**Subject: feed-axis motors for our machining centres**

We build about 1,000 small machining centres a year, each with three belt-driven feed axes. We need a brushless AC servo motor for them, about 3,000 a year. Our customers run two shifts, and one dead axis stops the whole machine.

The motor must hold 10.5 Nm at standstill for as long as we ask, in 40 C air, and run to 2,000 rpm. It must give 35 Nm for one second when an axis accelerates. The belt pulls with 1.5 kN at the middle of the shaft end. At that pull and top speed the bearings should last 15,000 hours.

It bolts to our existing brackets: pilot 130 j6, 4 mm high, with either four 14 mm holes on a 215 mm circle or four M10 threads on a 165 mm circle. The pulley needs a plain shaft end, 32 k6 by 60 mm, with an M10 centre thread. Room is 520 mm long including the shaft, 215 mm wide and 275 mm high. Two fitters lift it, so 28 kg is the limit.

Coolant mist and fine chips settle everywhere, so we want IP65.

Our analogue amplifier has a 300 V bus and gives up to 39 A for a second. It needs three commutation signals, 3 V per 1,000 rpm as a speed signal, and a contact that opens on overheating. It supplies plus and minus 15 V. The control wants 2,500 pulses a turn with an index, at 5 V. Our power cable has a MIL size 22 plug and arrives from the shaft side; the signal cables have M23 plugs. Our fitters must be able to change whatever makes the pulses on the machine, without resetting the motor's timing.

This is a mid-priced machine, so cost counts, but not above reliability. We expect a motor maker with its own machining, grinding, press, winding and paint shops, and the usual outside suppliers of castings, forgings, profiles, mouldings, sheet work and electronics.

**Design reasoning**

## What the axis asks for

At 10.5 Nm and 2,000 rpm the shaft gives 10.5 × 209 = 2.2 kW. The hard cases are standstill torque, where all the loss is heat in the copper, and the belt pull, which acts 30 mm ahead of the mounting face.

The amplifier sets the winding. 35 Nm from 39 A needs 0.9 Nm/A, even with hot magnets. Cold, the motor then has about 1.07 Nm/A and makes 1.07 × 209 = 224 V at top speed, inside the 300 V bus.

## Main choices

| Choice | Taken | Alternative | Why it loses |
|---|---|---|---|
| Magnets | Ferrite, 83 mm stack | Rare earth at twice the gap field, 42 mm stack | The 3.6 mm teeth go from 0.85 to 1.7 T, close to saturation. The magnets cost more, and the length saved isn't needed |
| Cooling | Closed, finned body | Fan and shroud | Mist and chips clog it, and it needs its own supply |
| Body | Extruded sleeve | Die-cast sleeve | A core drawn from one end with 1.5° draft tapers 200 × tan 1.5° = 5.2 mm per side |
| Speed signal | Ring magnet in a wound stator | Brush tachogenerator | 15,000 h at 2,000 rpm is 1.8 billion turns on the brushes |
| Power outlet | Elbow facing the shaft | Straight receptacle on top | Plug and cable bend would have to fit in 84 mm above the body |

## Torque from ferrite

The stator has 36 slots, six poles and a 106 mm bore. Each phase has 204 turns, and two phases carry current at a time. With an estimated 0.33 T in the gap, 4 × 204 × 0.33 × 0.083 × 0.053 gives 1.2 Nm/A; skew and coil spread leave about 1.07. The skew is one slot pitch, which evens out the pull of the teeth.

Twelve ferrite arcs, 10 mm thick, sit on an 84 mm core in two rows. They are 94 mm long in all and overhang the stack by 5.5 mm at each end. At 2,000 rpm each 101 g arc pulls outward with 0.101 × 0.047 × 209² = 207 N, so a 0.4 mm glass wrap backs up the adhesive. That leaves 0.6 mm of running clearance.

Ferrite weakens with heat. With magnets at 100 C a 70 mm stack would have an estimated 0.76 Nm/A, and 39 A would give only 29.6 Nm. The stack is therefore 83 mm long: 0.76 × 83 / 70 = 0.90 Nm/A, which just gives 35 Nm for about 2 kg more. But the case is expected near 110 C, and magnets as hot leave 0.88 Nm/A and 34.3 Nm: a miss. The coils need more turns or the stack more length, then measuring on a hot motor.

## Getting the heat out

Holding 10.5 Nm with magnets at 100 C takes 10.5 / 0.90 = 11.7 A, and the winding then loses an estimated 330 W. Grooves 11 mm deep raise the body's side area from 0.15 to about 0.24 m². At a 70 K rise, the sides alone would have to shed 330 / (0.24 × 70) = 20 W/m²K, but still air and radiation usually give about 14. The sides then shed only 14 × 0.24 × 70 = 235 W, and the flange and the machine's bracket must take the rest. I expect a case near 110 C, and this needs a test on the real bracket. The test must show that the bracket takes the other 95 W, and whatever the guard holds back.

The stack is shrunk into the body for heat flow and grip. It is 0.25 mm oversize on diameter. With the body at 110 C and the stack at 120 C, 0.1 mm is left. In a wall of about 9 mm that presses with 4.6 MPa; over the 68 mm main seat, at a friction of 0.1, it holds about 1,300 Nm. The peak is 35 Nm, so no pin is needed.

## Belt pull, shaft and bearings

The bearings' centres are 207.5 mm apart and the belt acts 51.5 mm ahead of the front one. The front bearing carries 1,500 × 259 / 207.5 = 1.9 kN, the rear one 0.4 kN. A 6207, rated at about 25.5 kN, lasts (25.5 / 1.9)³ = 2,400 million turns, or 20,000 h.

The shaft's highest nominal bending stress is at the 34.4 mm grinding relief under the front bearing's rear edge: 75 Nm there gives 19 MPa before notch effects. Even a notch factor of 4 makes that 76 MPa, against about 250 MPa that C45 endures in rotating bending; the 32 mm end and the bearing bores set the diameters.

The front bearing is clamped. The rear 6206 slides against a wave spring, because a warm aluminium body outgrows the shaft by about 0.2 mm between them.

## Signals, and an encoder that comes off

A six-pole ring magnet turns inside an 18-slot stator. A second magnet passes three Hall latches set 40° apart, which is 120 electrical degrees. Switches on the same board turn the stator's voltages into the speed signal. Latches and switches aren't in the model yet. Curved slots let the board turn 5° each way for timing.

The 2,500 pulses and index come from a bought 58 mm, 5 V encoder with its own bearings, behind a bellows coupling. It can be changed without touching the board or the tachometer.

## Pieces, materials and processes

At 3,000 a year, pressure dies, an extrusion die and lamination tools pay. Die-cast pieces need draft, even walls and 0.5 mm of stock on machined faces.

| Piece | Count | Material | Process |
|---|---|---|---|
| Housing | 1 | 6063-T6 | Extruded, bored, milled, painted |
| Front flange | 1 | A380 | Die-cast, turned, drilled |
| Rear shield, feedback housing, encoder adapter, encoder cover | 1 each | A380 | Die-cast, machined, painted |
| Power elbow | 1 | A380 | Die-cast with two slides, milled, painted |
| Shaft | 1 | C45 | Turned, milled, ground |
| Stator / tachometer lamination | 166 / 16 | M400-50A | Stamped, 0.5 mm |
| Rotor lamination | 47 | DC01 | Stamped, 2 mm |
| Rotor end plate | 2 | A380 | Die-cast, turned |
| Slot wedge | 36 | PET | Die-cut, bent hot |
| Phase separators | 4 | PET | Die-cut, rolled |
| Bearing retainer | 1 | S235 | Laser-cut, zinc-plated |
| Magnet hubs | 2 | 11SMnPb30 | Turned, broached |
| Sensor board | 1 | FR4 | Etched, populated |
| Gaskets | 2 | NBR | Die-cut |
| Rating plate | 1 | 5052-H32 | Laser-cut, painted |

Bearings, magnets, encoder, coupling, seals, receptacles, hot-surface signs and screws are bought.

## Keeping coolant out and leads in

The FKM shaft seal runs on a 34.9 mm track, so the 35 mm bearing passes over it freely. Each end shield has a 2 mm O-ring squeezed to 1.6 mm. Hot joints and all receptacles have FKM seals; the joints from the rear shield's back onward, expected to stay cooler, have nitrile ones. The heat test must confirm that, for the encoder and board too.

Three 2.5 mm² phase leads rise through a bushed hole into the elbow. At standstill two of them carry a steady 11.7 A, on contacts rated at 23 A. The earth lead has its own M4 screw on bare metal. The two M23 receptacles have 12 and 17 ways, so their plugs can't be swapped.

## Assembly and service

1. Wind the stator, heat the housing to 160 C and lower the stator in from the front.
2. Fit bearing and retainer in the flange, press in the rotor, then add circlip and seal.
3. Screw on the flange with the rotor, then the rear shield.
4. Fit the earth lug and elbow; solder the leads and mount the receptacle.
5. Fit tachometer, board and magnets, and set the timing.
6. Add coupling, feedback housing, encoder and cover, then stick on the hot-surface signs.

To change the encoder, a fitter loosens three set screws, draws off the cover, unplugs the lead, reaches the coupling's rear clamp through a plug in the adapter and frees three clamps.

## Check against the brief

| Target | Verdict |
|---|---|
| 10.5 Nm held in 40 C air | To be tested, on the bracket |
| 2,000 rpm on a 300 V bus | Not fully shown. At 10.5 Nm, cold, 224 V and at most 9.8 × 2.4 = 24 V leave 52 V for the winding's inductance, still to be worked out. 35 Nm at that speed to be tested: hot, 39 A through 330 / 11.7² = 2.4 Ω adds 94 V to 188 V, which leaves 18 V for the inductance; if that is too little, the buyer must say up to what speed 35 Nm is needed |
| 35 Nm for a second | Cold, 33 A gives it, but demagnetising must be worked out; missed with magnets at 110 C, 39 × 0.88 = 34.3 Nm, until turns or stack grow, then to be measured |
| Bearings 15,000 h at 1.5 kN | Met for fatigue, 20,000 h; grease life at up to 110 C to be tested |
| Bracket and shaft interfaces | Met: pilot 130 j6 × 4, 14 mm holes on 215, M10 on 165, shaft 32 k6 × 60 with M10 |
| 520 × 215 × 275 mm | Met, 484 × 192 × 246 mm without the cable plugs |
| 28 kg | To be weighed; about 27 kg estimated |
| IP65 | To be tested |
| Signals, overheat contact, plugs | Plugs and overheat contact met in layout; board circuit to be designed, speed signal to be calibrated |
| Pulse source changed on the machine | Met as modelled; the cover must move back 34 mm to clear the encoder, and the room leaves only 36 mm, so the change must be tried |
| 3,000 a year, middle price | Processes suit it; not costed |

Weak spots, the first three still open:

- The case is hot enough to need a guard. It belongs on the machine, clear of the fins so that chips don't choke them; the motor carries a hot-surface sign on each side and needs a manual, not yet written, that asks for the guard; the buyer has yet to agree to fit one, and the heat test must be run with one in place.
- At full torque and full speed together the winding comes close to its 155 C limit, where the thermal switch stops the axis. The margin must be worked out with the iron loss; if thin, wire, star splice and switch must go up a class.
- The PET wedges and separators lie against that winding, so their grade must be proved at that heat. Ordinary PET film is rated for about 130 C; failing a better grade, they must change to aramid, like the slot liners.
- The elbow's two front screws lie under its head and need a ball-end key.

design.py (build123d, millimetres) builds the pieces and their assembly, and ends with product, the parts list, where each made piece names the folder of its shop programs. Its other words: bodies: what moves as one, the first standing still; joins: how the copies of a body hold; joints: a tree, each at 0 in the pose drawn; cables: drawn only; order: each copy with the way it comes from, and how far; show: about six seconds of the product at work; stands: false if it is held, hung or bolted down; mounted: what a wall, door or bench holds; carries: the load of its use; yearly: how many are made in a year; spec: the ratings, loads, sizes and flows of such a product; drives: what moves each axis. Part 1 of 3:

FILE: design.py
"""Brushless AC servo motor for a machine-tool feed axis: 192 mm flange, 10.5 Nm, 2,000 rpm.

Round pieces are built along Z, which points to the rear of the motor, with Y up.
A station (..._AT) is a distance behind the flange face. Contours are (radius, z) points.
"""

import functools
import math

from build123d import *


STOCK = 0.5                       # left on cast faces that are machined
DRAFT, CORE_DRAFT = 1.5, 3
LEAD_IN = 0.5
PLAY = 0.1                        # off the diameter of a spigot
TAP_DRILL = {2.5: 2.05, 3: 2.5, 4: 3.3, 5: 4.2, 8: 6.8, 10: 8.5}

# Front flange: IEC 60072 pilot 130 j6, with the hole patterns FF215 and FT165
FLANGE_W, FLANGE_T, FLANGE_CORNER, FLANGE_BLEND = 192, 18, 20, 8
AXIS_HEIGHT = FLANGE_W / 2
PILOT_R, PILOT_H, PILOT_INNER_R = 65, 4, 61
MOUNT_R, MOUNT_D = 107.5, 14
FACE_TAP_R, FACE_SINK_D, FACE_TAP = 82.5, 11, (10, 13, 15.5)      # a tapped hole: thread, its depth, drilled depth
DISH_R, DISH_Z, CONE_R, SEAL_BOSS_R, SEAL_BOSS_Z = 56, 5, 38.5, 30, 2
POCKET_RADII, POCKET_Z, RIB_W, RIB_PAD_R, RIB_PAD_D = (66.3, 84), 10.5, 6, 73.5, 9
POCKET_END, POCKET_BLEND = ((45, 51), (50, 66.5)), 1
CORNER_POCKET, CORNER_POCKET_R = ((66, 77.5), (66, 89), (26, 89), (52, 74.5)), 8.4
EJECTOR_R, EJECTOR_D = 43.5, 7
TIE_X, TIE_Y, TIE_HOLE_D, TIE_SEAT_D, TIE_SEAT_Z = 57.5, 77.5, 9, 14, 11
RETAINER_SCREW_R, RETAINER_TAP = 49, (5, 13)
FLANGE_WEB_Z, FLANGE_BACK_Z, FRONT_HUB_R = 9, 13.5, 42
SPIGOT_H, SPIGOT_INNER_R = 5.5, 79.3
CORNER_CORES, CORE_PIN_D, CORE_FLOOR_Z = ((89, 71), (71, 89), (65, 65)), 5.5, 5.5
SHORT_CORES = ((68, 54), (79, 39))

# Bearings and shaft seal: bore, outside, width
FRONT_BEARING, FRONT_BEARING_AT = (35, 72, 17), 13    # 6207
REAR_BEARING, REAR_BEARING_AT = (30, 62, 16), 221     # 6206
SEAL, SEAL_AT, SEAL_STOP_R = (35, 52, 7), 2.5, 24     # DIN 3760
SEAL_TRACK_D = 34.9               # within 35 h11, so that the bearing passes over it freely
RETAINER_AT = FRONT_BEARING_AT + FRONT_BEARING[2]
RETAINER_T, RETAINER_RADII, RETAINER_LOBE_R = 3, (32, 43), 5.7
NIP = 0.2                         # a clamped ring stands this far proud of its seat
SPRING_ROOM = 3

# Finned housing
HOUSING_HALF, HOUSING_END_AT = 95, 218
HOUSING_L = HOUSING_END_AT - FLANGE_T
PANEL_HALF, FIN_T, GROOVE_W, GROOVE_DEPTH, FINS, CORNER_COVE = 35, 3.5, 6, 11, 3, 13
FIN_EDGE = PANEL_HALF + FINS * (FIN_T + GROOVE_W)
RAW_BORE_R, BORE_R, REAR_SEAT_L = 81, 82.5, 8
STACK_FIT_L, STACK_END_FIT_R = 113, BORE_R + 0.05     # the seat is bored in one cut; its last 15 grip more lightly, so that no step faces the stack
GLAND_R, GLAND_L = 84.05, 2.7                         # for a 2 mm cord
TIE_TAP = (8, 21, 26)
LEAD_HOLE_AT, LEAD_HOLE_D, EARTH_AT, EARTH_TAP = 195, 16, 180, (4, 8.5, 10.5)
ELBOW_SEAT_W, ELBOW_SEAT_DEPTH = 42, 0.3              # bare metal under the elbow and the earth lug
ELBOW_SEAT_Y = HOUSING_HALF - ELBOW_SEAT_DEPTH
BUSH_BORE, BUSH_HEAD_D, BUSH_HEAD_T = 13.5, 18.5, 1.2
PLATE, PLATE_AT, PLATE_HOLE_D, PLATE_HOLE_PITCH = (39, 75, 1.5), 69.5, 2, 69
SIGN_SIDE, SIGN_T, SIGN_AT = 50, 0.5, 118             # a triangle on the left and right panels

# Stator: 6 poles, 36 slots, skewed by one slot pitch
SLOTS, SHEET_T, SHEETS, STACK_AT = 36, 0.5, 166, 63
STACK_L, SKEW, STATOR_TURN = SHEETS * SHEET_T, 360 / SLOTS, -25
SHRINK_FIT = 0.25                 # on the diameter; 0.1 is left with the housing at 110 C and the stack at 120 C, and holds over 1,000 Nm
STATOR_R, STATOR_BORE_R = BORE_R + SHRINK_FIT / 2, 53
NOTCH_R, NOTCH_W = 80, 6.3        # the stacking bar and the inserting mandrel clock the stack by it
NOTCH = ((NOTCH_R, NOTCH_W / 2, 0.5), (BORE_R + 0.7, NOTCH_W / 2, 0))
NOTCH_ANGLE = 90 - STATOR_TURN - SKEW / 2
SLOT = ((52, 1.25, 0), (54, 1.25, 0), (55.2, 3, 0), (74, 4.65, 3))      # half a slot: radial, across, corner radius
BUNDLE = ((55.2, 1), (56.2, 2.1), (60, 2.1), (60.2, 3), (70.8, 3.95), (72.8, 3.2), (73.6, 1.4))
LINER_T, LINER_GAP, CUFF = 0.25, 0.1, 3
WEDGE_R, WEDGE_BEND_R, WEDGE_LEG, WEDGE_L = 56.9, 2.45, 2.5, 88       # a U inside the liner, which it laps by 5 on each side
TIER_R, TIER_W, NECK, CROWN = 57, 6.8, 10, 36         # coil heads in three tiers
TIERS = [(TIER_R + k * (TIER_W + LINER_T), TIER_R + k * (TIER_W + LINER_T) + TIER_W) for k in range(3)]

# Rotor: ferrite arcs on a keyed core
POLES, MAGNET_ROWS, MAGNET_L, MAGNET_ARC = 6, 2, 47, 54
CORE_R, MAGNET_R, WRAP_T, CORE_SHEET_T = 42, 52, 0.4, 2
CORE_L = MAGNET_ROWS * MAGNET_L
CORE_AT = STACK_AT + (STACK_L - CORE_L) / 2
CORE_SHEETS = CORE_L // CORE_SHEET_T
CORE_HOLE_R, CORE_HOLE_D = 31.5, 8
CORE_RIB_W, CORE_RIB_H, CORE_RIB_BLEND = 4.2, 2, 1    # between the magnets: they tie the poles to the keyway
END_PLATE_T, END_HUB_R, END_HUB_L = 5, 26, 4
FIBRE_GROOVE = (1.5, 2, 0.6)                          # from, width, depth
ROTOR_KEY, ROTOR_KEYWAY = (12, 8, 90), (5, 3.3)       # DIN 6885, depths in shaft and hub

# Shaft: IEC 60072 end 32 k6, centre hole DIN 332-DS M10
SHAFT_END_D, SHAFT_END_L, CENTRE_TAP, CENTRE_SINK_D = 32, 60, (10, 22, 28), 13
COLLAR_D, CORE_SEAT_D, BARREL_D, NECK_D, HUB_SEAT_D, NUT_D, STUB_D = 45, 40, 38, 25, 16, 12, 10
COLLAR_END_AT = CORE_AT - END_PLATE_T - END_HUB_L
CORE_SEAT_END_AT = CORE_AT + CORE_L + END_PLATE_T + END_HUB_L
HUB_AT, NUT_AT, STUB_AT, SHAFT_TAIL_AT = 251, 301, 320, 330
K5, FORCE_FIT = 0.01, 0.05
CLIP_T, CLIP_GROOVE_D = 1.5, 33                       # DIN 471
RELIEF_W, RELIEF_DEPTH = 2, 0.3
HUB_KEY, HUB_KEYWAY, HUB_KEY_AT = (5, 5, 36), (3, 2.3), 280    # DIN 6885

# Rear shield
SHIELD_R, SHIELD_T, EAR_R, DRUM_R, DRUM_END_R = 94, 7, 8.5, 62, 61
SEAM_AT, GASKET_T, GASKET_GAP = 289, 1.5, 1.2
SHIELD_L = SEAM_AT - GASKET_GAP - HOUSING_END_AT
REAR_HUB_R, SHIELD_WEB_T, SHIELD_HOLE_R = 36.5, 4, 14
SHIELD_WEB_Z = REAR_BEARING_AT + REAR_BEARING[2] + SPRING_ROOM - HOUSING_END_AT
LIP_R, LIP_H, DRUM_SCREW_R, DRUM_TAP = 58, 4, 52, (4, 10, 13)
TACHO_PLUG_AT, TACHO_PLUG_LEAN, TACHO_PAD_R = 263, 23, 63
PAD_W, PAD_EDGE, SIGNAL_TAP = 28, 14.5, (2.5, 4, 4.8)

# Tachometer and commutation board
TACHO_SLOTS, TACHO_SHEETS, TACHO_AT, TACHO_R, TACHO_BORE_R = 18, 16, 257, 38, 22
TACHO_L = TACHO_SHEETS * SHEET_T
TACHO_SLOT = ((21, 0.8, 0), (23, 0.8, 0), (24, 2.6, 0), (33, 4.2, 2.5))
TACHO_BUNDLE = ((24.3, 2.25), (30.2, 3.3), (31.9, 2.7), (32.6, 1.1))
TACHO_TIERS, TACHO_CUFF, TACHO_NECK, TACHO_CROWN = [(23.5, 27), (27.2, 30.7), (30.9, 34.4)], 1, 3.5, 9
CLEAT_D, CLEAT_T, CLEAT_HEEL = 12, 2, 1               # the stack stands proud of its posts by the heel, more than its sheets can vary
POST_R, POST_REACH, POST_Z = 42, 46.4, TACHO_AT + TACHO_L - CLEAT_HEEL - HOUSING_END_AT
CLAMP_ANGLES, SPACER_ANGLES = (105, 225, 345), (15, 135, 255)
CLAMP_TAP, SPACER_TAP, SPACER_L = (4, 9, 12), (3, 8, 10.5), 25
TACHO_MAGNET, POSITION_MAGNET = (33, 43, 12), (30, 46, 4)      # bore, outside, length
TACHO_HUB_L, TACHO_MAGNET_AT = 32, TACHO_AT + (TACHO_L - TACHO_MAGNET[2]) / 2
POSITION_MAGNET_AT = 294          # clear of the board's parts when the warm housing has outgrown the shaft
BOARD_AT = HOUSING_END_AT + POST_Z + SPACER_L
BOARD_R, BOARD_HOLE_R, BOARD_T, BOARD_SLOT = 46, 14, 1.6, (3.2, 10)    # slot: width, degrees
BOARD_NOTCH_R, BOARD_NOTCH_W = 39, 12                 # a straight key passes to the tachometer's clamps at any setting of the board
HALL_R, HALL_ANGLES = 19, (230, 270, 310)             # 120 electrical degrees apart
SOCKET_R, SOCKET_PITCH, SOCKET_H = 37, 2, 8           # JST PH
SIGNAL_SOCKET, TACHO_SOCKET = (8, 90 - TACHO_PLUG_LEAN), (3, 170)      # ways, angle

# Feedback housing, encoder adapter and cover
ADAPTER_AT, COVER_AT, COVER_END_AT = 322, 355, 424
FEEDBACK_L, FEEDBACK_END_R, FEEDBACK_WALL = ADAPTER_AT - SEAM_AT, 60.4, 4
DRUM_HEAD_D, DRUM_HEAD_DEPTH, FEEDBACK_HOLE_R = 8, 6, 15
ADAPTER_L, ADAPTER_R, ADAPTER_WAIST_R, ADAPTER_RIBS = COVER_AT - ADAPTER_AT, 47, 43.5, 12
ADAPTER_LIP_R, ADAPTER_LIP_H, ADAPTER_SCREW_R, ADAPTER_TAP = 42, 2.5, 34.5, (4, 9, 12)
ADAPTER_ANGLES = (30, 120, 210, 300)
RECESS_Z = FEEDBACK_L - ADAPTER_LIP_H - GASKET_GAP
ADAPTER_LEAN, PLUG_AT, PLUG_SEAT_R, PLUG_SEAT_D, PLUG_D = 75, 343, 44.5, 15, 10
COVER_RING, COVER_SEAT_L, SET_GROOVE, CORD_GROOVE = (82, 1.5), 10, (1.9, 3.2, 0.8), (6.6, 2, 1.25)
COVER_SEAT_R = COVER_RING[0] / 2 + CORD_GROOVE[2]
COVER_RELIEF, COVER_RAMP = 0.45, 20                   # the set screws' holes pass clear over the O-ring
PRY_D, PRY_DEPTH, PRY_R, PRY_ANGLES = 8, 1.5, 48, (15, 195)    # two notches for a blade under the cover's skirt
ENCODER_AT, ENCODER_R, ENCODER_L, ENCODER_PILOT_R, ENCODER_SHAFT_D = 353, 29, 32, 25, 6      # synchro flange 58
ENCODER_WALL, ENCODER_ROOM_R, SYNCHRO_R, SYNCHRO_ANGLES = 5, 38.8, 32.5, (75, 195, 315)
COUPLING_AT, COUPLING_D, COUPLING_L = 321, 20, 26
COVER_L, SKIRT_L, CUP_R, CUP_END_R, CUP_WALL = COVER_END_AT - COVER_AT, 13, 33.5, 30, 2.7
COVER_LEAN, COVER_PAD_R, ENCODER_PLUG_AT = -20, 30.5, 409
COVER_RIBS = (39, 61, 89, 103, 117, 131, 159)         # degrees to each side of the receptacle
SET_SCREW_Z, SET_SCREW_ANGLES = SET_GROOVE[0] + SET_GROOVE[1] / 2, (-41, 79, 199)

# Power elbow with a MIL-DTL-5015 shell 22 receptacle; its Z is up and its Y points to the shaft end
ELBOW_AT, ELBOW_W, ELBOW_CORNER, ELBOW_BASE_T, ELBOW_H, COLUMN_HALF = 190.5, 41.5, 4.5, 9, 54, 18
COLUMN_BACK, HEAD_BACK, HEAD_FACE, HEAD_Z, COLUMN_BLEND = -19, 17.5, 27, 34.5, 1
POWER_PITCH, REAR_NOTCH_R, FRONT_NOTCH_R, NOTCH_TOP = 31.8, 4.5, 3.5, 32
NOTCH_SEAT_Z = 7                  # lower than the base's top, so that the front screws pass under the wall of the bore
ELBOW_MARKS, ELBOW_MARK_D = ((-13, 4.5), (13, 4.5)), 2.5      # ejector marks on the base's side
ELBOW_TAP, HEAD_TAP = (3, 7, 9.5), (3, 6, 8.5)
ELBOW_BORE_R, ELBOW_BORE_L, ELBOW_BORE_WALL = 16.05, 19.5, 1.75       # over 5 of air round the solder cups
POWER_RING, POWER_GLAND = (35, 1.5), (2, 1.15)        # bore, cord; width, depth; both joints close metal to metal
POWER_FLANGE_T, POWER_THREAD_D, POWER_L, POWER_PIN_R = 3.2, 34.9, 20.5, 7.7
POWER_BARREL_D, POWER_BARREL_L, POWER_INSERT_R, POWER_CUP_D, POWER_TAIL = 31.75, 10, 14, 3.4, 15
SLEEVE_D, SLEEVE_L, PHASE_PINS = 4.2, 9, (1, 2, 3)

# M23 x 1 flange receptacles
SIGNAL_W, SIGNAL_PITCH, SIGNAL_FLANGE_T, SIGNAL_L, SIGNAL_HOLE_D, SIGNAL_TAIL = 25.5, 19.8, 2.5, 20, 18, 7
SIGNAL_GASKET_GAP, SIGNAL_HOLE_DEPTH = 0.5, 10

UP = (Align.CENTER, Align.CENTER, Align.MIN)
DOWN = (Align.CENTER, Align.CENTER, Align.MAX)


def polar(radius, angle):
    return radius * math.cos(math.radians(angle)), radius * math.sin(math.radians(angle))


def circle_of(radius, count, start=0):
    return [polar(radius, start + 360 * k / count) for k in range(count)]


def corners(x, y):
    return [(x, y), (-x, y), (-x, -y), (x, -y)]


TIES, SPARE_TIES = corners(TIE_X, TIE_Y), corners(TIE_Y, TIE_X)
MOUNTS, FACE_TAPS = circle_of(MOUNT_R, 4, 45), circle_of(FACE_TAP_R, 4, 45)
RETAINER_SCREWS, DRUM_SCREWS = circle_of(RETAINER_SCREW_R, 4), circle_of(DRUM_SCREW_R, 4)
ADAPTER_SCREWS = [polar(ADAPTER_SCREW_R, a) for a in ADAPTER_ANGLES]
ADAPTER_HOLES = [polar(ADAPTER_SCREW_R, a - ADAPTER_LEAN) for a in ADAPTER_ANGLES]
CLAMP_POSTS, SPACER_POSTS = [polar(POST_R, a) for a in CLAMP_ANGLES], [polar(POST_R, a) for a in SPACER_ANGLES]
SYNCHRO_SCREWS = [polar(SYNCHRO_R, a) for a in SYNCHRO_ANGLES]
POWER_SCREWS, SIGNAL_SCREWS = corners(POWER_PITCH / 2, POWER_PITCH / 2), corners(SIGNAL_PITCH / 2, SIGNAL_PITCH / 2)
POWER_PINS = [*circle_of(POWER_PIN_R, 7), (0, 0)]
SIGNAL_PINS = [*circle_of(5.8, 9), *circle_of(2.2, 3)]
ENCODER_PINS = [*circle_of(5.8, 11), *circle_of(2.9, 5), (0, 0)]      # 17 ways, so that the 15 V plug does not fit

# Turned contours, each in the order in which it is cut
SPIGOT_R = BORE_R - PLAY / 2
FLANGE_SPIGOT = [(SPIGOT_R - 1, FLANGE_T + SPIGOT_H), (SPIGOT_R, FLANGE_T + SPIGOT_H - 1), (SPIGOT_R, FLANGE_T)]
FLANGE_PILOT = [(PILOT_R - LEAD_IN, -PILOT_H), (PILOT_R, LEAD_IN - PILOT_H), (PILOT_R, 0)]
FRONT_SEAT_R, FRONT_HUB_Z = FRONT_BEARING[1] / 2, RETAINER_AT - NIP
FLANGE_BEARING_BORE = [(FRONT_SEAT_R + LEAD_IN, FRONT_HUB_Z), (FRONT_SEAT_R, FRONT_HUB_Z - LEAD_IN), (FRONT_SEAT_R, FRONT_BEARING_AT),
                       (FRONT_SEAT_R - 3.5, FRONT_BEARING_AT), (FRONT_SEAT_R - 3.5, FRONT_BEARING_AT - CLIP_T),
                       (SEAL_STOP_R, FRONT_BEARING_AT - CLIP_T), (SEAL_STOP_R, 0)]
FLANGE_SEAL_BORE = [(SEAL[1] / 2 + LEAD_IN, SEAL_BOSS_Z), (SEAL[1] / 2, SEAL_BOSS_Z + LEAD_IN), (SEAL[1] / 2, SEAL_AT + SEAL[2]), (SEAL_STOP_R, SEAL_AT + SEAL[2])]


def housing_bore(depth):
    """A seat in the housing's end, with the gland for the shield's O-ring at its mouth."""
    return [(GLAND_R + LEAD_IN, 0), (GLAND_R, LEAD_IN), (GLAND_R, GLAND_L), (BORE_R + 0.3, GLAND_L), (BORE_R, GLAND_L + 0.3), (BORE_R, depth), (RAW_BORE_R, depth)]


STACK_SEAT_L = STACK_AT + STACK_L - FLANGE_T
HOUSING_FRONT_BORE = housing_bore(STACK_FIT_L)
HOUSING_REAR_BORE = [(r, HOUSING_L - z) for r, z in housing_bore(REAR_SEAT_L)]
SHIELD_SPIGOT = [(r, FLANGE_T - z) for r, z in FLANGE_SPIGOT]
REAR_SEAT_R, REAR_HUB_Z = REAR_BEARING[1] / 2 + 0.005, 2
SHIELD_BEARING_BORE = [(REAR_SEAT_R + LEAD_IN, REAR_HUB_Z), (REAR_SEAT_R, REAR_HUB_Z + LEAD_IN), (REAR_SEAT_R, SHIELD_WEB_Z), (SHIELD_HOLE_R, SHIELD_WEB_Z), (SHIELD_HOLE_R, SHIELD_WEB_Z + SHIELD_WEB_T + 1)]
LIP_SEAT_Z, TACHO_SEAT_R, TACHO_SEAT_Z = SEAM_AT - LIP_H - HOUSING_END_AT, TACHO_R + 0.06, TACHO_AT - HOUSING_END_AT
SHIELD_LIP_BORE = [(LIP_R + 0.3, SHIELD_L), (LIP_R, SHIELD_L - 0.3), (LIP_R, LIP_SEAT_Z), (POST_REACH, LIP_SEAT_Z)]
SHIELD_TACHO_BORE = [(POST_REACH, POST_Z + 1), (POST_REACH, POST_Z), (TACHO_SEAT_R + LEAD_IN, POST_Z), (TACHO_SEAT_R, POST_Z - LEAD_IN), (TACHO_SEAT_R, TACHO_SEAT_Z), (35, TACHO_SEAT_Z)]
FEEDBACK_LIP = [(LIP_R - PLAY / 2 - LEAD_IN, -LIP_H), (LIP_R - PLAY / 2, LEAD_IN - LIP_H), (LIP_R - PLAY / 2, 0)]
FEEDBACK_RECESS = [(ADAPTER_LIP_R + 0.3, FEEDBACK_L), (ADAPTER_LIP_R, FEEDBACK_L - 0.3), (ADAPTER_LIP_R, RECESS_Z), (FEEDBACK_HOLE_R, RECESS_Z), (FEEDBACK_HOLE_R, RECESS_Z - FEEDBACK_WALL - 1)]
ADAPTER_LIP = [(ADAPTER_LIP_R - PLAY / 2 - LEAD_IN, -ADAPTER_LIP_H), (ADAPTER_LIP_R - PLAY / 2, LEAD_IN - ADAPTER_LIP_H), (ADAPTER_LIP_R - PLAY / 2, 0)]
ADAPTER_END_Z, ENCODER_Z = ADAPTER_L + COVER_SEAT_L, ENCODER_AT - ADAPTER_AT
ADAPTER_SPIGOT = [(COVER_SEAT_R - PLAY / 2 - 0.4, ADAPTER_END_Z), (COVER_SEAT_R - PLAY / 2, ADAPTER_END_Z - 0.4), (COVER_SEAT_R - PLAY / 2, ADAPTER_L)]
ADAPTER_BORE = [(ENCODER_ROOM_R, ADAPTER_END_Z), (ENCODER_ROOM_R, ENCODER_Z), (ENCODER_PILOT_R + LEAD_IN, ENCODER_Z), (ENCODER_PILOT_R, ENCODER_Z - LEAD_IN), (ENCODER_PILOT_R, ENCODER_Z - ENCODER_WALL - 1)]
COVER_MOUTH_R, COVER_MOUTH_L = COVER_SEAT_R + COVER_RELIEF, SET_GROOVE[0] + SET_GROOVE[1]
COVER_BORE = [(COVER_MOUTH_R + LEAD_IN, 0), (COVER_MOUTH_R, LEAD_IN), (COVER_MOUTH_R, COVER_MOUTH_L), (COVER_SEAT_R, COVER_MOUTH_L + COVER_RELIEF / math.tan(math.radians(COVER_RAMP))),
              (COVER_SEAT_R, COVER_SEAT_L + 0.5), (30.5, COVER_SEAT_L + 0.5)]
END_PLATE_BORE = [(CORE_SEAT_D / 2 + LEAD_IN, END_PLATE_T), (CORE_SEAT_D / 2, END_PLATE_T - LEAD_IN), (CORE_SEAT_D / 2, -END_HUB_L - 1)]
END_PLATE_MOUTH = [(CORE_SEAT_D / 2 + 1, -END_HUB_L), (CORE_SEAT_D / 2, 1 - END_HUB_L)]
HUB_BORE_R = HUB_SEAT_D / 2
TACHO_STOP_Z = TACHO_MAGNET_AT + TACHO_MAGNET[2] - HUB_AT
TACHO_HUB = [(TACHO_MAGNET[0] / 2 - 0.55, 0), (TACHO_MAGNET[0] / 2 - 0.05, 0.5), (TACHO_MAGNET[0] / 2 - 0.05, TACHO_STOP_Z), (18.5, TACHO_STOP_Z), (18.5, TACHO_STOP_Z + 2),
             (NECK_D / 2, TACHO_STOP_Z + 2), (NECK_D / 2, TACHO_HUB_L)]
POSITION_HUB_AT = HUB_AT + TACHO_HUB_L
POSITION_HUB_L = NUT_AT - POSITION_HUB_AT
POSITION_SEAT_Z = POSITION_MAGNET_AT - POSITION_HUB_AT
POSITION_STOP_Z = POSITION_SEAT_Z + POSITION_MAGNET[2]
POSITION_HUB = [(NECK_D / 2 - 0.5, 0), (NECK_D / 2, 0.5), (NECK_D / 2, POSITION_SEAT_Z), (POSITION_MAGNET[0] / 2 - 0.55, POSITION_SEAT_Z), (POSITION_MAGNET[0] / 2 - 0.05, POSITION_SEAT_Z + 0.5),
                (POSITION_MAGNET[0] / 2 - 0.05, POSITION_STOP_Z), (POSITION_MAGNET[1] / 2, POSITION_STOP_Z), (POSITION_MAGNET[1] / 2, 17), (NECK_D / 2, 17), (NECK_D / 2, POSITION_HUB_L)]

# The shaft's steps from each end to the collar: diameter, from, to, chamfer
TRACK_END_AT = FRONT_BEARING_AT - CLIP_T / 2
FRONT_STEPS = [(SHAFT_END_D + K5, -SHAFT_END_L, 0, 1), (SEAL_TRACK_D, 0, TRACK_END_AT, 0.3), (FRONT_BEARING[0] + K5, TRACK_END_AT, RETAINER_AT, 0.3), (COLLAR_D, RETAINER_AT, COLLAR_END_AT, 0.5)]
REAR_STEPS = [(STUB_D - 0.02, SHAFT_TAIL_AT, STUB_AT, 0.5), (NUT_D, STUB_AT, NUT_AT - 1, 0.8), (HUB_SEAT_D - 0.03, NUT_AT - 1, HUB_AT, 0.5),
              (NECK_D, HUB_AT, REAR_BEARING_AT + REAR_BEARING[2], 0.5), (REAR_BEARING[0] + K5, REAR_BEARING_AT + REAR_BEARING[2], REAR_BEARING_AT, 0.8),
              (BARREL_D, REAR_BEARING_AT, CORE_SEAT_END_AT + 1, 0.5), (CORE_SEAT_D + FORCE_FIT, CORE_SEAT_END_AT + 1, COLLAR_END_AT, 0.8)]
# Its grooves: root diameter, from, width
FRONT_GROOVES = [(SHAFT_END_D - 2 * RELIEF_DEPTH, -RELIEF_W, RELIEF_W), (CLIP_GROOVE_D, FRONT_BEARING_AT - CLIP_T - 0.1, CLIP_T + 0.1),
                 (FRONT_BEARING[0] - 2 * RELIEF_DEPTH, RETAINER_AT - RELIEF_W, RELIEF_W)]
REAR_GROOVES = [(NUT_D - 1.6, NUT_AT - 1, 2.5), (HUB_SEAT_D - 2 * RELIEF_DEPTH, HUB_AT, RELIEF_W),
                (REAR_BEARING[0] - 2 * RELIEF_DEPTH, REAR_BEARING_AT, RELIEF_W), (CORE_SEAT_D - 2 * RELIEF_DEPTH, COLLAR_END_AT, RELIEF_W)]


def stepped(steps):
    """The contour of a run of shaft steps."""
    points = []
    for diameter, start, end, edge in steps:
        if points and diameter / 2 - points[-1][0] < edge + 0.4:      # a low step is all chamfer
            edge = diameter / 2 - points.pop()[0]
        points += [(diameter / 2 - edge, start), (diameter / 2, start + math.copysign(edge, end - start)), (diameter / 2, end)]
    return points


def section(points):
    """A half section to revolve about Z."""
    return Plane.XZ * Face(Wire.make_polygon([(r, z, 0) for r, z in points]))


def outside(contour, radius=140):
    """What a turning tool clears: all outside the contour, and beyond the end at which it starts."""
    (r0, z0), z1 = contour[0], contour[-1][1]
    beyond = z0 + math.copysign(6, z0 - z1)
    return section([(r0, beyond), *contour, (radius, z1), (radius, beyond)])


def inside(contour):
    """What a boring bar clears: all inside the contour, and beyond the end at which it starts."""
    (r0, z0), z1 = contour[0], contour[-1][1]
    beyond = z0 + math.copysign(1, z0 - z1)
    return section([(r0, beyond), *contour, (0, z1), (0, beyond)])


def band(r0, r1, z0, z1):
    return section([(r0, z0), (r1, z0), (r1, z1), (r0, z1)])


def rounded(points):
    """A closed outline through (x, y, corner radius) points."""
    face = Face(Wire.make_polygon([(x, y, 0) for x, y, _ in points]))
    for radius in {r for *_, r in points if r}:
        spots = [Vector(x, y, 0) for x, y, r in points if r == radius]
        face = face.fillet_2d(radius, [v for v in face.vertices() if any((Vector(v) - p).length < 1e-6 for p in spots)])
    return face if face.normal_at().Z > 0 else -face


def both_sides(half):
    """An outline from its half on one side of X."""
    return [(p[0], -p[1], *p[2:]) for p in half] + list(half)[::-1]


@functools.cache
def tapped(size, depth, drilled, flat=False):
    """A tapped blind hole that runs down from the origin."""
    core = TAP_DRILL[size] / 2
    point = 0 if flat else core / math.tan(math.radians(59))
    with BuildPart() as hole:
        revolve(section([(0, 0), (size / 2, 0), (size / 2, -depth), (core, -depth), (core, -drilled), (0, -drilled - point)]), Axis.Z)
    return hole.part


def facing_front(z):
    return Plane(origin=(0, 0, z), x_dir=(1, 0, 0), z_dir=(0, 0, -1))


def on_side(radius, z, lean=0):
    """A plane that faces outward, lean degrees from the top toward +X."""
    x, y = polar(1, 90 - lean)
    return Plane(origin=(radius * x, radius * y, z), x_dir=(y, -x, 0), z_dir=(x, y, 0))


def posts(radius, reach, width, angles):
    """Outlines of screw bosses at a radius, each run out to a wall at reach."""
    with BuildSketch() as plan:
        for angle in angles:
            with Locations(polar((radius + reach) / 2, angle)):
                SlotCenterToCenter(abs(reach - radius), width, rotation=angle)
    return plan.sketch


def receptacle_seat():
    """What is milled, drilled and tapped away for an M23 receptacle whose flange lies at the origin."""
    with BuildPart() as seat:
        with Locations((0, PAD_EDGE)):
            Box(2 * PAD_W, PAD_W + 6, 5, align=(Align.CENTER, Align.MAX, Align.MIN))
        Cylinder(SIGNAL_HOLE_D / 2, SIGNAL_HOLE_DEPTH, align=DOWN)
        with Locations(*SIGNAL_SCREWS):
            add(tapped(*SIGNAL_TAP))
    return seat.part


# ---------------------------------------------------------------- housing and shields

def housing_outline():
    """The extrusion's outline as (x, y, corner radius) points."""
    side, root = [], HOUSING_HALF - GROOVE_DEPTH
    for k in range(FINS):
        y = PANEL_HALF + k * (FIN_T + GROOVE_W)
        side += [(HOUSING_HALF, y, 0.8), (root, y, 2), (root, y + GROOVE_W, 2), (HOUSING_HALF, y + GROOVE_W, 0.8)]
    side.append((HOUSING_HALF, FIN_EDGE, 0.8))
    quarter, points = [*side, (FIN_EDGE, FIN_EDGE, CORNER_COVE), *((y, x, r) for x, y, r in side[::-1])], []
    for _ in range(4):
        points += quarter
        quarter = [(-y, x, r) for x, y, r in quarter]
    return points


def power_gland():
    """The groove for an O-ring in a face at z = 0."""
    return band(POWER_RING[0] / 2, POWER_RING[0] / 2 + POWER_GLAND[0], -POWER_GLAND[1], 0)


def make_housing():
    with BuildPart() as housing:
        extrude(rounded(housing_outline()), HOUSING_L)
        Cylinder(RAW_BORE_R, HOUSING_L, align=UP, mode=Mode.SUBTRACT)
        for bore in (HOUSING_FRONT_BORE, HOUSING_REAR_BORE):
            revolve(inside(bore), Axis.Z, mode=Mode.SUBTRACT)
        revolve(band(0, STACK_END_FIT_R, STACK_FIT_L - LEAD_IN, STACK_SEAT_L), Axis.Z, mode=Mode.SUBTRACT)
        with Locations(facing_front(0), Plane.XY.offset(HOUSING_L)), Locations(*TIES):
            add(tapped(*TIE_TAP), mode=Mode.SUBTRACT)
        with Locations(on_side(HOUSING_HALF, LEAD_HOLE_AT - FLANGE_T)):
            Cylinder(LEAD_HOLE_D / 2, 20, align=DOWN, mode=Mode.SUBTRACT)
        seat = on_side(ELBOW_SEAT_Y, ELBOW_AT - FLANGE_T)
        with BuildSketch(seat):
            RectangleRounded(ELBOW_SEAT_W, ELBOW_SEAT_W, ELBOW_CORNER)
        extrude(amount=ELBOW_SEAT_DEPTH, mode=Mode.SUBTRACT)
        revolve(seat * power_gland(), Axis(seat.origin, seat.z_dir), mode=Mode.SUBTRACT)
        with Locations(on_side(ELBOW_SEAT_Y, EARTH_AT - FLANGE_T)):
            add(tapped(*EARTH_TAP), mode=Mode.SUBTRACT)
        with Locations(seat), Locations(*POWER_SCREWS):
            add(tapped(*ELBOW_TAP), mode=Mode.SUBTRACT)
    return housing.part


def flange_pockets():
    """The two curved and two corner pockets along the upper side of the flange's face."""
    (x0, y0), (x1, y1) = POCKET_END
    with BuildSketch() as curved:
        Circle(POCKET_RADII[1])
        Circle(POCKET_RADII[0], mode=Mode.SUBTRACT)
        Polygon((RIB_W / 2, 0), (2 * x0 - x1, 2 * y0 - y1), (2 * x1 - x0, 2 * y1 - y0), (RIB_W / 2, 100), align=None, mode=Mode.INTERSECT)
        fillet(curved.vertices(), 2)
    with BuildSketch() as corner:
        add(rounded([(x, y, r) for (x, y), r in zip(CORNER_POCKET, (0, 3, 2.5, 0))]))
        with Locations((TIE_X, TIE_Y)):
            Circle(CORNER_POCKET_R)
    with BuildPart() as pair:
        for plan in (curved, corner):
            extrude(Pos(0, 0, -STOCK) * plan.face(), POCKET_Z + STOCK, dir=(0, 0, 1), taper=CORE_DRAFT)
        fillet(pair.edges().group_by(Axis.Z)[-1], POCKET_BLEND)
        mirror(about=Plane.YZ)
    return pair.part


def flange_cores():
    """Where the thick rim and corners are cored from behind"""
    with BuildSketch() as side:
        Rectangle(HOUSING_HALF - 2, 2 * PANEL_HALF - 7, align=(Align.MIN, Align.CENTER))
        Circle(POCKET_RADII[1] + 2.5, mode=Mode.SUBTRACT)
        fillet(side.vertices(), 2)
    with BuildSketch() as cores:
        with PolarLocations(0, 4):
            add(side.sketch)
            with Locations(*CORNER_CORES):
                Circle(CORE_PIN_D / 2)
        add(posts(PILOT_R - 1.5, FACE_TAP_R - 10, CORE_PIN_D, range(45, 360, 90)))
    return cores.sketch


@functools.cache
def cast_front_flange():
    half, back = FLANGE_W / 2, FLANGE_T + STOCK
    top, floor = FLANGE_T + SPIGOT_H + STOCK, FRONT_BEARING_AT + STOCK
    outline = [(x, y, FLANGE_BLEND) for x, y in sorted(corners(half, half - FLANGE_CORNER) + corners(half - FLANGE_CORNER, half), key=lambda p: math.atan2(p[1], p[0]))]
    with BuildPart() as flange:
        extrude(Pos(0, 0, -STOCK) * rounded(outline), back + STOCK, taper=DRAFT)
        revolve(section([(0, -PILOT_H - STOCK), (PILOT_R + STOCK, -PILOT_H - STOCK), (PILOT_R + STOCK + 0.2, 0), (0, 0)]), Axis.Z)
        revolve(section([(0, 16), (BORE_R + STOCK + 0.3, 16), (BORE_R + STOCK, top), (0, top)]), Axis.Z)
        # the dish inside the pilot, and the hollow back
        revolve(Plane.XZ * rounded([(0, -6, 0), (PILOT_INNER_R + 0.2, -6, 0), (PILOT_INNER_R - 0.3, -1, 0), (DISH_R, DISH_Z, 0), (CONE_R, DISH_Z, 0), (SEAL_BOSS_R + 0.5, SEAL_BOSS_Z + 1.8, 0.8),
                                    (SEAL_BOSS_R, SEAL_BOSS_Z, 1.2), (0, SEAL_BOSS_Z, 0)]), Axis.Z, mode=Mode.SUBTRACT)
        revolve(section([(0, FLANGE_WEB_Z), (PILOT_INNER_R + 2.3, FLANGE_WEB_Z), (PILOT_INNER_R + 3, FLANGE_BACK_Z), (SPIGOT_INNER_R - 1.5, FLANGE_BACK_Z),
                         (SPIGOT_INNER_R - 0.5, FLANGE_BACK_Z + 1), (SPIGOT_INNER_R, top), (0, top)]), Axis.Z, mode=Mode.SUBTRACT)
        # bosses that close the M10 holes toward the inside
        with Locations((0, 0, FLANGE_BACK_Z - 0.5)), Locations(*circle_of(FACE_TAP_R - 2.3, 4, 45)):
            Cone(5.1, 4.7, back - FLANGE_BACK_Z + 0.3, align=UP)
        # bearing hub, with the retainer's bosses and eight ribs
        revolve(section([(0, 8), (FRONT_HUB_R + 0.7, 8), (FRONT_HUB_R, FRONT_HUB_Z + STOCK), (0, FRONT_HUB_Z + STOCK)]), Axis.Z)
        extrude(Pos(0, 0, 8) * posts(RETAINER_SCREW_R, FRONT_SEAT_R, 5, range(0, 360, 90)), FRONT_HUB_Z + STOCK - 8, taper=DRAFT)
        with Locations((0, 0, 8)), Locations(*RETAINER_SCREWS):
            Cone(5.2, 4.7, FRONT_HUB_Z + STOCK - 8, align=UP)
        extrude(Pos(0, 0, 8) * posts(FRONT_HUB_R - 2, PILOT_INNER_R + 3, 4, [a + b for a in (30, 60) for b in range(0, 360, 90)]), FLANGE_BACK_Z - 8.5, taper=CORE_DRAFT)
        revolve(section([(0, 0), (SEAL_STOP_R - 0.9, 0), (SEAL_STOP_R - 0.3, floor - CLIP_T), (FRONT_SEAT_R - 4.2, floor - CLIP_T), (FRONT_SEAT_R - 4, floor), (FRONT_SEAT_R - 1.2, floor),
                         (FRONT_SEAT_R - STOCK + 0.2, RETAINER_AT + 1), (0, RETAINER_AT + 1)]), Axis.Z, mode=Mode.SUBTRACT)
        with PolarLocations(0, 4):
            add(flange_pockets(), mode=Mode.SUBTRACT)
        extrude(Pos(0, 0, back) * flange_cores(), CORE_FLOOR_Z - back, taper=CORE_DRAFT, mode=Mode.SUBTRACT)
        with PolarLocations(0, 4), Locations(*((*p, back) for x, y in SHORT_CORES for p in ((x, y), (y, x)))):
            Cone(1.6, 2, 6, align=DOWN, mode=Mode.SUBTRACT)
        # ejector pads on the thin ribs, ejector marks and two pads in the dish
        with Locations((0, 0, -STOCK)), Locations((1.5, RIB_PAD_R), (1.5, -RIB_PAD_R), (RIB_PAD_R, 1.5), (-RIB_PAD_R, 1.5)):
            Cone(RIB_PAD_D / 2 - 0.5, RIB_PAD_D / 2 + 0.1, POCKET_Z + 1.5, align=UP, rotation=(0, 0, 45))
        with Locations((0, 0, DISH_Z + 0.3)), PolarLocations(EJECTOR_R, 4, 45):
            Cylinder(EJECTOR_D / 2, 2, align=DOWN, mode=Mode.SUBTRACT)
        extrude(Pos(0, 0, DISH_Z - 0.7) * posts(RETAINER_SCREW_R, DISH_R - 3, 13, (90, -30)), 2)
        with Locations((0, 0, -STOCK)), Locations(*MOUNTS):
            Cone(MOUNT_D / 2 - 1.2, MOUNT_D / 2 - 0.4, back + STOCK, align=UP, mode=Mode.SUBTRACT)
        with Locations((0, 0, -STOCK)), Locations(*FACE_TAPS):
            Cone(4.1, 3.5, FACE_TAP[2], align=UP, mode=Mode.SUBTRACT)
    return flange.part


def make_front_flange():
    with BuildPart() as flange:
        add(cast_front_flange())
        for contour in (FLANGE_SPIGOT, FLANGE_PILOT):
            revolve(outside(contour), Axis.Z, mode=Mode.SUBTRACT)
        for face in (band(60, 90, FLANGE_T + SPIGOT_H, 30), band(0, 58, FRONT_HUB_Z, 35), band(0, 70, -9, -PILOT_H), inside(FLANGE_BEARING_BORE), inside(FLANGE_SEAL_BORE)):
            revolve(face, Axis.Z, mode=Mode.SUBTRACT)
        with Locations(*MOUNTS):
            Hole(MOUNT_D / 2)
        with Locations(*TIES, *SPARE_TIES):
            Hole(TIE_HOLE_D / 2)
            Cylinder(TIE_SEAT_D / 2, TIE_SEAT_Z, align=UP, mode=Mode.SUBTRACT)
        with Locations(facing_front(0)), Locations(*FACE_TAPS):
            add(tapped(*FACE_TAP, flat=True), mode=Mode.SUBTRACT)
            Cone(0, FACE_SINK_D / 2, FACE_SINK_D / 2, align=DOWN, mode=Mode.SUBTRACT)
        with Locations((0, 0, FRONT_HUB_Z)), Locations(*RETAINER_SCREWS):
            add(tapped(*RETAINER_TAP, FRONT_HUB_Z), mode=Mode.SUBTRACT)
    return flange.part


def make_bearing_retainer():
    with BuildPart() as retainer:
        with BuildSketch() as plan:
            Circle(RETAINER_RADII[1])
            add(posts(RETAINER_SCREW_R, RETAINER_RADII[0], 2 * RETAINER_LOBE_R, range(0, 360, 90)))
            fillet([v for v in plan.vertices() if abs(Vector(v).length - RETAINER_RADII[1]) < 0.01], 4)
            Circle(RETAINER_RADII[0], mode=Mode.SUBTRACT)
            with Locations(*RETAINER_SCREWS):
                Circle(5.5 / 2, mode=Mode.SUBTRACT)
        extrude(amount=RETAINER_T)
    return retainer.part


@functools.cache
def cast_rear_shield():
    end, web, floor = SHIELD_L + STOCK, SHIELD_WEB_Z, SHIELD_WEB_Z + SHIELD_WEB_T
    with BuildPart() as shield:
        with BuildSketch(Plane.XY.offset(-STOCK)) as plate:
            Circle(SHIELD_R)
            with Locations(*TIES):
                Circle(EAR_R)
            fillet([v for v in plate.vertices() if abs(Vector(v).length - SHIELD_R) < 0.01 and abs(v.Y) > 1], 4)
        extrude(amount=SHIELD_T + STOCK, taper=DRAFT)
        revolve(section([(0, -SPIGOT_H - STOCK), (BORE_R + STOCK, -SPIGOT_H - STOCK), (BORE_R + STOCK + 0.3, 1), (DRUM_R + 2, 1), (DRUM_R + 2, SHIELD_T),
                         (DRUM_R, SHIELD_T + 2), (DRUM_END_R, end), (0, end)]), Axis.Z)
        with BuildSketch(Plane.XY.offset(SHIELD_T - 1).rotated((0, 0, -TACHO_PLUG_LEAN))):
            with Locations((0, TACHO_PAD_R + 1.3 - 10)):
                RectangleRounded(PAD_W + 2, 20, 2)
        extrude(amount=TACHO_PLUG_AT + PAD_W / 2 - HOUSING_END_AT - SHIELD_T + 1, taper=1)
        # the hollow toward the rotor round the bearing hub, and the tachometer's room
        revolve(section([(0, -7), (SPIGOT_INNER_R + 0.1, -7), (SPIGOT_INNER_R - 0.5, 2), (SPIGOT_INNER_R - 1.5, 3), (LIP_R + 0.8, 3), (LIP_R - 0.2, 4), (LIP_R - 1, web - 1),
                         (LIP_R - 2, web), (REAR_HUB_R + 1.8, web), (REAR_HUB_R + 0.8, web - 1), (REAR_HUB_R, REAR_HUB_Z - STOCK), (REAR_SEAT_R - 0.3, REAR_HUB_Z - STOCK),
                         (REAR_SEAT_R - 1.1, web - STOCK), (SHIELD_HOLE_R - 0.3, web - STOCK), (SHIELD_HOLE_R - 0.6, floor + 1), (0, floor + 1)]), Axis.Z, mode=Mode.SUBTRACT)
        revolve(section([(0, floor), (TACHO_R - 3.6, floor), (TACHO_R - 2.6, floor + 1), (TACHO_R - 2.1, TACHO_SEAT_Z + STOCK), (TACHO_R - 0.7, TACHO_SEAT_Z + STOCK), (TACHO_R - 0.3, POST_Z + STOCK),
                         (TACHO_R + 3, POST_Z + STOCK), (TACHO_R + 3.8, floor + 1), (TACHO_R + 4.8, floor), (LIP_R - 2.5, floor), (LIP_R - 1.5, floor + 1), (LIP_R - 0.35, end), (0, end)]),
                Axis.Z, mode=Mode.SUBTRACT)
        extrude(Pos(0, 0, web + 1) * posts(REAR_HUB_R - 1, LIP_R - 0.5, 4.5, range(30, 360, 60)), -(web + 1 - 6), taper=2)
        with Locations((0, 0, floor - 1)), Locations(*CLAMP_POSTS, *SPACER_POSTS):
            Cone(4.9, 4.1, POST_Z + STOCK - floor + 1, align=UP)
        extrude(Pos(0, 0, floor - 1) * posts(DRUM_SCREW_R, LIP_R - 2.5, 9.6, range(0, 360, 90)), LIP_SEAT_Z + STOCK - floor + 1, taper=1)
    return shield.part


def make_rear_shield():
    with BuildPart() as shield:
        add(cast_rear_shield())
        revolve(outside(SHIELD_SPIGOT), Axis.Z, mode=Mode.SUBTRACT)
        for face in (band(70, 90, -9, -SPIGOT_H), band(0, 45, 0, REAR_HUB_Z), band(0, 70, SHIELD_L, SHIELD_L + 2), inside(SHIELD_BEARING_BORE), inside(SHIELD_LIP_BORE), inside(SHIELD_TACHO_BORE)):
            revolve(face, Axis.Z, mode=Mode.SUBTRACT)
        with Locations(*TIES):
            Hole(TIE_HOLE_D / 2)
        for z, places, tap in ((LIP_SEAT_Z, DRUM_SCREWS, DRUM_TAP), (POST_Z, CLAMP_POSTS, CLAMP_TAP), (POST_Z, SPACER_POSTS, SPACER_TAP)):
            with Locations((0, 0, z)), Locations(*places):
                add(tapped(*tap), mode=Mode.SUBTRACT)
        with Locations(on_side(TACHO_PAD_R, TACHO_PLUG_AT - HOUSING_END_AT, TACHO_PLUG_LEAN)):
            add(receptacle_seat(), mode=Mode.SUBTRACT)
    return shield.part


@functools.cache
def cast_feedback_housing():
    end, ceiling = FEEDBACK_L + STOCK, RECESS_Z - FEEDBACK_WALL
    with BuildPart() as cup:
        revolve(section([(LIP_R - 1.8, -LIP_H - STOCK), (LIP_R + STOCK, -LIP_H - STOCK), (LIP_R + STOCK + 0.2, -STOCK), (DRUM_END_R, -STOCK), (FEEDBACK_END_R, FEEDBACK_L - 1.5),
                         (FEEDBACK_END_R - 2, end), (ADAPTER_LIP_R - 0.3, end), (ADAPTER_LIP_R - 0.6, RECESS_Z + STOCK), (FEEDBACK_HOLE_R - 0.6, RECESS_Z + STOCK),
                         (FEEDBACK_HOLE_R - 0.3, ceiling), (ADAPTER_LIP_R + 2, ceiling), (ADAPTER_LIP_R + 4, FEEDBACK_L - FEEDBACK_WALL), (LIP_R - 3.8, FEEDBACK_L - FEEDBACK_WALL), (LIP_R - 2.8, FEEDBACK_L - FEEDBACK_WALL - 1)]), Axis.Z)
        extrude(Pos(0, 0, FEEDBACK_L - 3) * posts(DRUM_SCREW_R, DRUM_SCREW_R + 1.5, 10.4, range(0, 360, 90)), 3 - end - LIP_H, taper=DRAFT)
    return cup.part


def make_feedback_housing():
    with BuildPart() as cup:
        add(cast_feedback_housing())
        for face in (outside(FEEDBACK_LIP), band(0, 70, -9, -LIP_H), band(0, 70, FEEDBACK_L, FEEDBACK_L + 2), inside(FEEDBACK_RECESS)):
            revolve(face, Axis.Z, mode=Mode.SUBTRACT)
        with Locations((0, 0, FEEDBACK_L)), Locations(*DRUM_SCREWS):
            CounterBoreHole(4.5 / 2, DRUM_HEAD_D / 2, DRUM_HEAD_DEPTH)
        with Locations(*ADAPTER_HOLES):
            Hole(4.5 / 2)
    return cup.part


@functools.cache
def cast_encoder_adapter():
    front, parting, wall = -ADAPTER_LIP_H - STOCK, ADAPTER_L + STOCK, ENCODER_Z - ENCODER_WALL
    with BuildPart() as adapter:
        revolve(section([(40, front), (ADAPTER_LIP_R + 0.4, front), (ADAPTER_LIP_R + 0.6, -STOCK), (ADAPTER_WAIST_R, -STOCK), (ADAPTER_R, parting), (COVER_SEAT_R + 0.7, parting),
                         (COVER_SEAT_R + 0.3, ADAPTER_END_Z + STOCK), (ENCODER_ROOM_R - 0.2, ADAPTER_END_Z + STOCK), (ENCODER_ROOM_R - 0.6, ENCODER_Z + STOCK), (ENCODER_PILOT_R - 0.3, ENCODER_Z + STOCK),
                         (ENCODER_PILOT_R - 0.6, wall), (38.5, wall), (39.5, wall - 1)]), Axis.Z)
        with BuildSketch(Plane.XY.offset(parting)):
            with PolarLocations(ADAPTER_R - 3.1, ADAPTER_RIBS, 180 / ADAPTER_RIBS):
                Rectangle(6, 4)
        extrude(amount=-parting - STOCK, taper=1.1)
        extrude(Pos(0, 0, wall + 1) * posts(ADAPTER_SCREW_R, ADAPTER_SCREW_R + 2.5, 9.4, ADAPTER_ANGLES), front - wall - 1, taper=1)
        with Locations((0, 0, ENCODER_Z + STOCK)), Locations(*(polar(ENCODER_ROOM_R - 3, a) for a in ADAPTER_ANGLES)):
            Cone(1.7, 2.2, 9, align=DOWN, mode=Mode.SUBTRACT)
    return adapter.part

def make_encoder_adapter():
    with BuildPart() as adapter:
        add(cast_encoder_adapter())
        for face in (outside(ADAPTER_LIP), outside(ADAPTER_SPIGOT), band(0, 50, -9, -ADAPTER_LIP_H), band(0, 50, ADAPTER_END_Z, ADAPTER_END_Z + 2), inside(ADAPTER_BORE)):
            revolve(face, Axis.Z, mode=Mode.SUBTRACT)
        for start, width, depth in (SET_GROOVE, CORD_GROOVE):
            revolve(band(COVER_SEAT_R - depth, 45, ADAPTER_L + start, ADAPTER_L + start + width), Axis.Z, mode=Mode.SUBTRACT)
        with Locations(*ADAPTER_SCREWS), Locations(facing_front(-ADAPTER_LIP_H)):
            add(tapped(*ADAPTER_TAP), mode=Mode.SUBTRACT)
        with Locations((0, 0, ENCODER_Z)), Locations(*SYNCHRO_SCREWS):
            Cylinder(3 / 2, ENCODER_WALL + 1, align=DOWN, mode=Mode.SUBTRACT)
        with Locations((0, 0, ADAPTER_L)), Locations(*(polar(PRY_R, a) for a in PRY_ANGLES)):
            Cylinder(PRY_D / 2, PRY_DEPTH, align=DOWN, mode=Mode.SUBTRACT)
        with Locations(on_side(PLUG_SEAT_R, PLUG_AT - ADAPTER_AT)):
            Cylinder(PLUG_SEAT_D / 2, 4, align=UP, mode=Mode.SUBTRACT)
            Cylinder(PLUG_D / 2, 8, align=DOWN, mode=Mode.SUBTRACT)
    return adapter.part


@functools.cache
def cast_encoder_cover():
    ceiling, pad_from = COVER_SEAT_L, ENCODER_PLUG_AT - COVER_AT - PAD_W / 2
    with BuildPart() as ribs:
        with BuildSketch(Plane.XY.offset(SKIRT_L - 1)):
            for lean in (*COVER_RIBS, *(-a for a in COVER_RIBS)):
                with Locations(polar(38, 90 - lean)):
                    Rectangle(22, 3.8, rotation=90 - lean)
        extrude(amount=COVER_L - SKIRT_L - 2, taper=1)
        revolve(section([(0, SKIRT_L - 1), (ADAPTER_R - 0.6, SKIRT_L - 1), (ADAPTER_R - 0.6, SKIRT_L), (CUP_END_R - 0.3, COVER_L - 2), (0, COVER_L - 2)]), Axis.Z, mode=Mode.INTERSECT)
    with BuildPart() as room:
        revolve(section([(0, -1), (COVER_SEAT_R - 0.05, -1), (COVER_SEAT_R - 0.65, ceiling), (CUP_R - CUP_WALL + 1.2, ceiling), (CUP_R - CUP_WALL + 0.2, ceiling + 1),
                         (CUP_END_R - CUP_WALL + 0.2, COVER_L - 4), (CUP_END_R - CUP_WALL - 0.8, COVER_L - 3), (0, COVER_L - 3)]), Axis.Z)
        with BuildSketch(Plane.XY.offset(COVER_L)):
            with Locations((0, COVER_PAD_R + 2.7)):
                Rectangle(60, 20)
        extrude(amount=pad_from - 1 - COVER_L, taper=DRAFT, mode=Mode.SUBTRACT)
    with BuildPart() as cover:
        with BuildSketch(Plane.XZ):
            add(rounded([(0, -STOCK, 0), (ADAPTER_R + 0.1, -STOCK, 0), (ADAPTER_R - 0.25, SKIRT_L, 0), (CUP_R, SKIRT_L, 1), (CUP_END_R, COVER_L, 2), (0, COVER_L, 0)]))
        revolve(axis=Axis.Z)
        add(ribs.part)
        with BuildSketch(Plane.XY.offset(SKIRT_L - 1)):
            with Locations((0, COVER_PAD_R + 1.4 - 10)):
                RectangleRounded(PAD_W + 1.5, 20, 2)
        extrude(amount=COVER_L - SKIRT_L + 0.2, taper=1)
        add(room.part, mode=Mode.SUBTRACT)
    return cover.part


def make_encoder_cover():
    with BuildPart() as cover:
        add(cast_encoder_cover())
        for face in (band(0, 50, -2, 0), inside(COVER_BORE)):
            revolve(face, Axis.Z, mode=Mode.SUBTRACT)
        with Locations(on_side(COVER_PAD_R, ENCODER_PLUG_AT - COVER_AT)):
            add(receptacle_seat(), mode=Mode.SUBTRACT)
        with Locations(*(on_side(ADAPTER_R + 1, SET_SCREW_Z, 90 - a) for a in SET_SCREW_ANGLES)):
            Cylinder(3 / 2, 8, align=DOWN, mode=Mode.SUBTRACT)
    return cover.part


def across(points, half, draft=DRAFT, blend=0):
    """A side view drawn out to both sides of the parting at x = 0, with draft."""
    with BuildPart() as block:
        extrude(Plane.YZ * rounded(points), half, taper=draft)
        if blend:
            fillet(block.edges().group_by(Axis.X)[-1], blend)
        mirror(about=Plane.YZ)
    return block.part


HEAD_PLANE = Plane(origin=(0, HEAD_FACE, HEAD_Z), x_dir=(1, 0, 0), z_dir=(0, 1, 0))


def elbow_room():
    """The room for the leads, cored from below"""
    with BuildPart() as room:
        with BuildSketch(Plane.XY.offset(-STOCK)):
            Rectangle(2 * COLUMN_HALF - 6, 31)
            Circle(POWER_RING[0] / 2 - 1, mode=Mode.INTERSECT)
            with Locations(*POWER_SCREWS[:2]):
                Circle(FRONT_NOTCH_R + 3.5, mode=Mode.SUBTRACT)
            with Locations(*POWER_SCREWS[2:]):
                Circle(REAR_NOTCH_R + 2.5, mode=Mode.SUBTRACT)
        extrude(amount=ELBOW_H - 3 + STOCK, taper=DRAFT)
    return room.part


def elbow_bore():
    """The room for the receptacle's back and pilots for its screws, cored from the head's face"""
    with BuildPart() as bore:
        with Locations(HEAD_PLANE.offset(STOCK)):
            Cone(ELBOW_BORE_R, ELBOW_BORE_R + ELBOW_BORE_L * math.tan(math.radians(DRAFT)), ELBOW_BORE_L, align=DOWN)
            with Locations(*POWER_SCREWS):
                Cone(1, 1.2, HEAD_TAP[1], align=DOWN)
    return bore.part


def front_notch(side):
    """Over a front base screw; it runs out upward along the wall of the bore."""
    edge = POWER_PITCH / 2 - FRONT_NOTCH_R
    front = edge + 2 * FRONT_NOTCH_R - 0.4
    with BuildPart() as notch:
        with BuildSketch(Plane.YZ.offset(side * edge)):
            add(rounded([(edge, 2, 0), (front, 2, 0), (front, NOTCH_TOP, 2), (edge, NOTCH_TOP, 2)]))
        extrude(amount=side * 10, taper=-CORE_DRAFT)
        with Locations(HEAD_PLANE):
            Cylinder(ELBOW_BORE_R + ELBOW_BORE_WALL, HEAD_FACE, align=DOWN, mode=Mode.SUBTRACT)
    return notch.part
